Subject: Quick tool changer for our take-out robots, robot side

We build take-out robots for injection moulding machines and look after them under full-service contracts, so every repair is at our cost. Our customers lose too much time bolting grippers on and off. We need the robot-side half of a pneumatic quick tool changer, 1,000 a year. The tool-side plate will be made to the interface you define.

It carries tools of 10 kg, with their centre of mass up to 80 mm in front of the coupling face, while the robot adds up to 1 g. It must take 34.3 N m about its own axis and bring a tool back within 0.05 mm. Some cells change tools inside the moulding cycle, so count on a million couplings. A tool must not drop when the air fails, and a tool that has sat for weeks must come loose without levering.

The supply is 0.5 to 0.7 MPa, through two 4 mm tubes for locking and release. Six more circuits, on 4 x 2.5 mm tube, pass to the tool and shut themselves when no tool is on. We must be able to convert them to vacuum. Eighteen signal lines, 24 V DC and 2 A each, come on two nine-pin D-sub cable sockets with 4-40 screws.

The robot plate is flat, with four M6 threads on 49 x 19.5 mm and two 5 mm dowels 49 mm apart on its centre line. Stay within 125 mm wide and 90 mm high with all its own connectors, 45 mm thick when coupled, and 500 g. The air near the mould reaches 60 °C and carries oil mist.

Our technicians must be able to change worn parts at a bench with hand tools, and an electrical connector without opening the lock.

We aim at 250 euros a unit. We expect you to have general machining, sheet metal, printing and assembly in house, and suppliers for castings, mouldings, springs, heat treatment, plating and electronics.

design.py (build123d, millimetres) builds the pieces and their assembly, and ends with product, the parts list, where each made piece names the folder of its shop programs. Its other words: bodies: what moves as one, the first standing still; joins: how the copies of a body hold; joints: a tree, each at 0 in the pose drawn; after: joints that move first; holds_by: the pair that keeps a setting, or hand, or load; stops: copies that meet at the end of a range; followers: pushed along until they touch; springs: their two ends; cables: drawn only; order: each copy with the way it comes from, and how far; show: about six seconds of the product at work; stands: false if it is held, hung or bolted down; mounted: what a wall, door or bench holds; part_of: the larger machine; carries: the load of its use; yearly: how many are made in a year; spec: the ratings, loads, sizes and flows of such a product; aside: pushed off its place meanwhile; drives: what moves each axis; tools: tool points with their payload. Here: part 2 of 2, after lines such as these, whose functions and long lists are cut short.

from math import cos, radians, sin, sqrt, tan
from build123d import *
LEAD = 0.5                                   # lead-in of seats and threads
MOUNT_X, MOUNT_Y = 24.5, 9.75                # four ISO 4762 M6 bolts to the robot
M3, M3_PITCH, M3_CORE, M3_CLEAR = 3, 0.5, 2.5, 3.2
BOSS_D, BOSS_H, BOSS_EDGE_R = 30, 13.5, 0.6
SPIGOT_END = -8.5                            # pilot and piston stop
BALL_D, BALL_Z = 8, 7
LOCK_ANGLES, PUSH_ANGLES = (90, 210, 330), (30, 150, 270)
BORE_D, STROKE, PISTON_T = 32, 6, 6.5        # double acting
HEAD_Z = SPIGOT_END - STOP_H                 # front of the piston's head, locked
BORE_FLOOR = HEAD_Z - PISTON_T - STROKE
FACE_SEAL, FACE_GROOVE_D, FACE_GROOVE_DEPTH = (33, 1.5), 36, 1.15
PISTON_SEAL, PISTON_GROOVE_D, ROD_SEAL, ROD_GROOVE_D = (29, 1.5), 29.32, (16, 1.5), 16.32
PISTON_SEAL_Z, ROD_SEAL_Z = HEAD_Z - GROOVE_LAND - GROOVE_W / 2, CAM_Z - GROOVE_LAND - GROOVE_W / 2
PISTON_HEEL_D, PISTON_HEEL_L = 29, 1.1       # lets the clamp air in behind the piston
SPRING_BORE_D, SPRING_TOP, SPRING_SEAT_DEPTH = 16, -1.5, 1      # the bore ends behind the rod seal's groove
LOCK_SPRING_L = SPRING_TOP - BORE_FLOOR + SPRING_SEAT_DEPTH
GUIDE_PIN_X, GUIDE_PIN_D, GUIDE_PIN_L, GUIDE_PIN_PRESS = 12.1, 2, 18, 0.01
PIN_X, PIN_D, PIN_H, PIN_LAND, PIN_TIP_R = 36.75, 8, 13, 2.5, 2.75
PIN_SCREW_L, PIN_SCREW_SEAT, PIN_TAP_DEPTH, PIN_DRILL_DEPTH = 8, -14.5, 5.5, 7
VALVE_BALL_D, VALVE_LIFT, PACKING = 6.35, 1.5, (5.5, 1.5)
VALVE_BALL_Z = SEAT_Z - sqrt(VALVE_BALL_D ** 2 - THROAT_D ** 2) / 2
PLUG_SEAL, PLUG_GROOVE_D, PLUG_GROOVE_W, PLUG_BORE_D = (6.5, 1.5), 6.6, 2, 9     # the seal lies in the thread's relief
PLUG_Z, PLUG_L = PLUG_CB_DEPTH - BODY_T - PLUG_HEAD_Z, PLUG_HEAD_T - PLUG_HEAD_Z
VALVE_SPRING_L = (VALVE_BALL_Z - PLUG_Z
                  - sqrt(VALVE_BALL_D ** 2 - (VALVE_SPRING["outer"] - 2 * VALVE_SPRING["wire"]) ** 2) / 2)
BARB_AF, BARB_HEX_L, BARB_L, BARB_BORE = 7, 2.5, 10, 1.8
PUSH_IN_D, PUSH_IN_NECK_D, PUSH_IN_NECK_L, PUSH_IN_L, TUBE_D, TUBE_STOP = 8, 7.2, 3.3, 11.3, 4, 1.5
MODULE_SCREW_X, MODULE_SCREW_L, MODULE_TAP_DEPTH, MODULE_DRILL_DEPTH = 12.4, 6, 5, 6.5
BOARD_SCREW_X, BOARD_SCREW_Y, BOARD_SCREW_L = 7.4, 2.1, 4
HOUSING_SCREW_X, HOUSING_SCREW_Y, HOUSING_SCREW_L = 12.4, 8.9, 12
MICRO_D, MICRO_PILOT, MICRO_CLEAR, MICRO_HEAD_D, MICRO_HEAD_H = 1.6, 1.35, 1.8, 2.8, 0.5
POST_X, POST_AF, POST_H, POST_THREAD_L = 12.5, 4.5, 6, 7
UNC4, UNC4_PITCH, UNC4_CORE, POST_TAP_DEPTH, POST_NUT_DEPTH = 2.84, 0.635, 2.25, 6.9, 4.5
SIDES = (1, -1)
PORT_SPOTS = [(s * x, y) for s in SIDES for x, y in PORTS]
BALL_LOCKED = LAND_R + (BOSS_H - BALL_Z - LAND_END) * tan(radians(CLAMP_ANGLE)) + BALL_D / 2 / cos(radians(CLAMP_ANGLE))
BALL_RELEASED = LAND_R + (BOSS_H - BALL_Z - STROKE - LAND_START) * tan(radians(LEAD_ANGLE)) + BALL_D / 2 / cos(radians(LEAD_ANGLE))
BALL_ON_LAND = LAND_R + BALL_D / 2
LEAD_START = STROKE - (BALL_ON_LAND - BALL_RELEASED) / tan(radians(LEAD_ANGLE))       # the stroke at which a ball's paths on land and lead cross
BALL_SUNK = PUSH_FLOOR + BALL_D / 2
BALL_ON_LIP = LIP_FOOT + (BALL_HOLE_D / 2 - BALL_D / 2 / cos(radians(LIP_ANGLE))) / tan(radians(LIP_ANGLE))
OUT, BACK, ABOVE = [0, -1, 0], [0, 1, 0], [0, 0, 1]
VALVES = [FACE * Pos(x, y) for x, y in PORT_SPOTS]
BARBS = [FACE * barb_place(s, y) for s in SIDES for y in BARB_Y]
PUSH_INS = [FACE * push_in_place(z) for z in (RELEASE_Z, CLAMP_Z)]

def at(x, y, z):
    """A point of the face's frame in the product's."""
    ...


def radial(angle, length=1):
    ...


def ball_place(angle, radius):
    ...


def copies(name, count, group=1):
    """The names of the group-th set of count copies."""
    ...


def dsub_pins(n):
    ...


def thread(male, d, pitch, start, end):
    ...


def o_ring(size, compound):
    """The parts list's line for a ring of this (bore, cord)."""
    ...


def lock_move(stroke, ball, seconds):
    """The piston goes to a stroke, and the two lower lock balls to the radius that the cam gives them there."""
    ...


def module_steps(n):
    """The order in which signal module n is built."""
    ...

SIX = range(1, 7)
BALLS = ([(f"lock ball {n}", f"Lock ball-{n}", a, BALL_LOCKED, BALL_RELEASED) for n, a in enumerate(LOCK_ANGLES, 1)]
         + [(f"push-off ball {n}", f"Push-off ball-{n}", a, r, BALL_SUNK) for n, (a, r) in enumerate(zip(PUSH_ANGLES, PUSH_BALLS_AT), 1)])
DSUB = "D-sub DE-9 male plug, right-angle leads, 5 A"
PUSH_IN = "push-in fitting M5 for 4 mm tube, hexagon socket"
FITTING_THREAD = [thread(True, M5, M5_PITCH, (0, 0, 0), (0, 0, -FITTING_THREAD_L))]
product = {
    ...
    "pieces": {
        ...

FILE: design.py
        "Valve spring": {"folder": "valve_spring", "material": "stainless steel 304", "finish": "stainless steel"},
        "Contact plate": {"folder": "contact_plate", "material": "PBT-GF30", "finish": "black plastic"},
        "Plug housing": {"folder": "plug_housing", "material": "PBT-GF30", "finish": "black plastic"},
        "Contact pad": {"folder": "contact_pad", "material": "brass C360", "finish": "gold"},
        "Signal board": {"folder": "signal_board", "material": "FR4", "finish": "green"},
        "Lock ball": {"bought": "BALL 8", "finish": "chrome"},
        "Push-off ball": {"bought": "BALL 8", "finish": "chrome"},
        "Valve ball": {"bought": "BALL 6.35", "material": "stainless steel 304", "finish": "chrome"},
        "Holder seal": o_ring(FACE_SEAL, "NBR"),
        "Rod seal": o_ring(ROD_SEAL, "NBR"),
        "Piston seal": o_ring(PISTON_SEAL, "NBR"),
        "Plug seal": o_ring(PLUG_SEAL, "NBR"),
        "Valve packing": o_ring(PACKING, "CR"),
        "Holder screw": {"bought": "ISO4762 M5x16", "finish": "stainless steel"},
        "Guide pin": {"bought": f"hardened dowel pin ISO 8734 {GUIDE_PIN_D} m6 x {GUIDE_PIN_L}", "material": "steel", "finish": "steel", "grams": 0.44},
        "Pin screw": {"bought": "small pan head screw M3 x 8, cross recess", "material": "steel", "finish": "nickel", "grams": 0.6,
                      "threads": [thread(True, M3, M3_PITCH, (0, 0, 0), (0, 0, -PIN_SCREW_L))]},
        "Module screw": {"bought": "small pan head screw M3 x 6, cross recess", "material": "steel", "finish": "nickel", "grams": 0.5,
                         "threads": [thread(True, M3, M3_PITCH, (0, 0, 0), (0, 0, -MODULE_SCREW_L))]},
        "Board screw": {"bought": "thread-forming pan head screw 1.6 x 4", "material": "steel", "finish": "nickel", "grams": 0.1,
                        "threads": [thread(True, MICRO_D, -0.64, (0, 0, 0), (0, 0, -BOARD_SCREW_L))]},
        "Housing screw": {"bought": "thread-forming pan head screw 1.6 x 12", "material": "steel", "finish": "nickel", "grams": 0.2,
                          "threads": [thread(True, MICRO_D, -0.64, (0, 0, 0), (0, 0, -HOUSING_SCREW_L))]},
        "Fitting gasket": {"bought": "M5 sealing washer, NBR-faced steel", "material": "stainless steel 304", "finish": "blackened steel", "grams": 0.1},
        "Barb": {"bought": "barb fitting M5 for 4 x 2.5 tube", "material": "brass", "finish": "nickel", "grams": 1.7, "threads": FITTING_THREAD},
        "Push-in fitting": {"bought": PUSH_IN, "material": "brass", "finish": "nickel", "grams": 3, "threads": FITTING_THREAD},
        "Release collar": {"bought": PUSH_IN, "material": "acetal (POM)", "finish": "white plastic", "grams": 0.2},
        "D-sub shell": {"bought": DSUB, "material": "steel", "finish": "nickel", "grams": 4},
        "D-sub insert": {"bought": DSUB, "material": "PBT-GF30", "finish": "black plastic", "grams": 1},
        "D-sub front pin": {"bought": DSUB, "material": "brass", "finish": "gold", "grams": 0.08},
        "D-sub rear pin": {"bought": DSUB, "material": "brass", "finish": "gold", "grams": 0.08},
        "Hex post": {"bought": "D-sub jack post 4-40 UNC, 6 + 7", "material": "brass", "finish": "nickel", "grams": 0.9,
                     "threads": [thread(True, UNC4, UNC4_PITCH, (0, 0, 0), (0, 0, -POST_THREAD_L)),
                                 thread(False, UNC4, UNC4_PITCH, (0, 0, POST_H), (0, 0, POST_H - POST_NUT_DEPTH))]},
    },
    "bodies": {
        "frame": ["Body-1"],
        "piston": ["Piston-1", "Piston seal-1", "Rod seal-1", "Guide pin-1"],
        **{name: [copy] for name, copy, *_ in BALLS},
        **{f"valve {n}": [f"Valve ball-{n}"] for n in SIX},
    },
    "joins": [
        ["Guide pin-1", "Piston-1", "press"],
        *[[f"Contact plate-{n}", pad, "overmould"] for n in (1, 2) for pad in copies("Contact pad", 9, n)],
        *[[pad, f"Signal board-{n}", "solder"] for n in (1, 2) for pad in copies("Contact pad", 9, n)],
        *[[pin, f"Signal board-{n}", "solder"] for n in (1, 2) for pin in dsub_pins(n)],
    ],
    "joints": [
        {"name": "piston", "type": "slide", "on": "frame", "moves": "piston", "at": at(0, 0, ROD_SEAL_Z), "axis": BACK, "range": [0, STROKE]},
        *[{"name": name, "type": "slide", "on": "frame", "moves": name, "at": list(ball_place(a, r).position), "axis": radial(a),
           "range": [inner - r, BALL_ON_LIP - r], "holds_by": "load", **({"after": {"piston": STROKE}} if a in LOCK_ANGLES[1:] else {})}
          for name, _, a, r, inner in BALLS],
        *[{"name": f"valve {n}", "type": "slide", "on": "frame", "moves": f"valve {n}", "at": at(x, y, VALVE_BALL_Z), "axis": BACK,
           "range": [0, VALVE_LIFT]} for n, (x, y) in zip(SIX, PORT_SPOTS)],
    ],
    "stops": [
        {"joint": "piston", "at": 0, "between": ["Piston-1", "Ball holder-1"]},
        {"joint": "piston", "at": STROKE, "between": ["Piston-1", "Body-1"]},
        *[{"joint": name, "at": BALL_ON_LIP - r, "between": [copy, "Ball holder-1"]} for name, copy, _, r, _ in BALLS],
        *[{"joint": f"valve {n}", "at": 0, "between": [f"Valve ball-{n}", "Body-1"]} for n in SIX],
        *[{"joint": f"valve {n}", "at": VALVE_LIFT, "between": [f"Valve ball-{n}", f"Valve plug-{n}"]} for n in SIX],
    ],
    "followers": [{"joint": name, "between": [copy, "Piston-1"], "toward": -1} for name, copy, a, *_ in BALLS if a < 180],
    "springs": [
        {"copy": "Lock spring-1", "from": ["frame", at(0, 0, SPRING_TOP - LOCK_SPRING_L)], "to": ["piston", at(0, 0, SPRING_TOP)]},
        *[{"copy": f"Valve spring-{n}", "from": ["frame", at(x, y, PLUG_Z)],
           "to": [f"valve {n}", at(x, y, PLUG_Z + VALVE_SPRING_L)]} for n, (x, y) in zip(SIX, PORT_SPOTS)],
    ],
    # 32 mm bore at 0.5 and 0.7 MPa. These are the clamp stroke's forces; the release stroke has 261 and 366 N,
    # of which spring and seals take 150 N at most
    "drives": [{"joint": "piston", "by": ["Body-1", "Piston-1"], "rated": 400, "peak": 560, "speed": 30}],
    "tools": [{"on": "Ball holder-1", "at": at(0, 0, BALL_Z), "payload_kg": 10}],
    # Air: 0.5 to 0.7 MPa from the robot's 5/2 valve; the rear fitting clamps, the front one releases.
    # A stop or loss of power leaves the clamp side fed; without air the spring and the cam's lands hold the tool.
    # Signals: 2 x 9 passive lines of 24 V DC, 2 A, fed and fused by the robot: D-sub pin n, its lead, a board track, pad n.
    # The robot's tubes and cables end at the fittings and plugs.
    "cables": [],
    "order": [
        {"put": ["Body-1"]},
        {"put": copies("Locating pin", 2), "from": OUT, "travel": 20},
        {"put": copies("Pin screw", 2), "from": BACK, "travel": 30},      # to 0.6 N m, with thread locker
        {"put": copies("Valve packing", 6), "from": BACK, "travel": 30},
        {"put": copies("Valve ball", 6), "from": BACK, "travel": 30},
        {"put": copies("Valve spring", 6), "from": BACK, "travel": 30},
        *[step for n in SIX for step in (
            {"group": f"plug {n}", "steps": [{"put": [f"Valve plug-{n}"]}, {"put": [f"Plug seal-{n}"], "from": OUT, "travel": 15}]},
            {"put": [f"@plug {n}"], "from": BACK, "travel": 25})],
        {"group": "sealed piston", "steps": [
            {"put": ["Piston-1"]},
            {"put": ["Rod seal-1"], "from": OUT, "travel": 20},      # over a sleeve that covers the cam's edges
            {"put": ["Guide pin-1"], "from": OUT, "travel": 30},
            {"put": ["Piston seal-1"], "from": BACK, "travel": 10}]},
        # The holder stands on its boss, so that the ball holes lie level and the greased balls stay in their cones
        {"group": "lock unit", "steps": [
            {"put": ["Ball holder-1"]},
            *[{"put": [copy], "path": [radial(a, -r), [0, -20, 0]]} for _, copy, a, r, _ in BALLS],
            {"put": ["@sealed piston"], "from": BACK, "travel": 30,
             "aside": {copy: radial(a, BALL_ON_LIP - r) for _, copy, a, r, _ in BALLS if r == BALL_SUNK}}]},
        {"put": ["Holder seal-1"], "from": OUT, "travel": 25},
        {"put": ["Lock spring-1"], "from": OUT, "travel": 40},
        {"put": ["@lock unit"], "from": OUT, "travel": 35},
        {"put": copies("Holder screw", 4), "from": BACK, "travel": 30},
        *[{"put": copies(name, 3, n), "from": [s, 0, 0], "travel": 10} for n, s in enumerate(SIDES, 1) for name in ("Fitting gasket", "Barb")],
        {"put": copies("Fitting gasket", 2, 4), "from": ABOVE, "travel": 10},
        *[{"put": [f"Push-in fitting-{n}", f"Release collar-{n}"], "from": ABOVE, "travel": 25} for n in (1, 2)],
        *module_steps(1),
        *module_steps(2),
    ],
    "show": [
        lock_move(LEAD_START, BALL_ON_LAND, 0.5), lock_move(STROKE, BALL_RELEASED, 0.3),
        {"move": {f"valve {n}": VALVE_LIFT for n in SIX}, "seconds": 1},
        lock_move(LEAD_START, BALL_ON_LAND, 0.5), lock_move(0, BALL_LOCKED, 1),
        lock_move(LEAD_START, BALL_ON_LAND, 0.8), lock_move(STROKE, BALL_RELEASED, 0.4),
        {"move": {f"valve {n}": 0 for n in SIX}, "seconds": 0.7},
        lock_move(LEAD_START, BALL_ON_LAND, 0.3), lock_move(0, BALL_LOCKED, 0.5),
    ],
    "carries": [{"on": ["Ball holder-1"], "newtons": 98}],
    "stands": False,
    "mounted": ["Body-1"],
    "part_of": "take-out robot",
    "spec": {
        "grams": 431,
        "volts": 24,
        "mates": [["Body-1", "M5"], ["Body-1", f"holes {2 * MOUNT_X:g}"]],
        # A ball's third of the locking force; it arises on the clamping taper only
        "work": [{"drive": "piston", "by": "fluid", "out": "lock ball 1", "travel": 2.5, "newtons": 323, "rated": 400}],
        # 968 N of locking force, and 34.3 N m about the axis on the two pins
        "loads": [{"in": "Body-1", "bar": 7},
                  {"on": "Ball holder-1", "newtons": 968, "way": OUT, "at": at(0, 0, BOSS_H)},
                  *[{"on": f"Locating pin-{n}", "newtons": round(34300 / (2 * PIN_X)), "way": [0, 0, s], "at": at(s * PIN_X, 0, PIN_LAND)}
                    for n, s in enumerate(SIDES, 1)]],
        "flows": [
            *[{"of": "air", "bar": 7, "in": list((barb * Pos(Z=BARB_L)).position), "out": list((valve * Pos(Z=-LEAD)).position),
               "open": {f"valve {n}": VALVE_LIFT}, "shut": {f"valve {n}": 0}} for n, barb, valve in zip(SIX, BARBS, VALVES)],
            *[{"of": "air", "bar": 7, "in": list((fitting * Pos(Z=PUSH_IN_L)).position), "out": at(0, 0.7 - BORE_D / 2, z)}
              for fitting, z in zip(PUSH_INS, ((SPIGOT_END + HEAD_Z) / 2, BORE_FLOOR + PISTON_HEEL_L / 2))],
        ],
    },
}
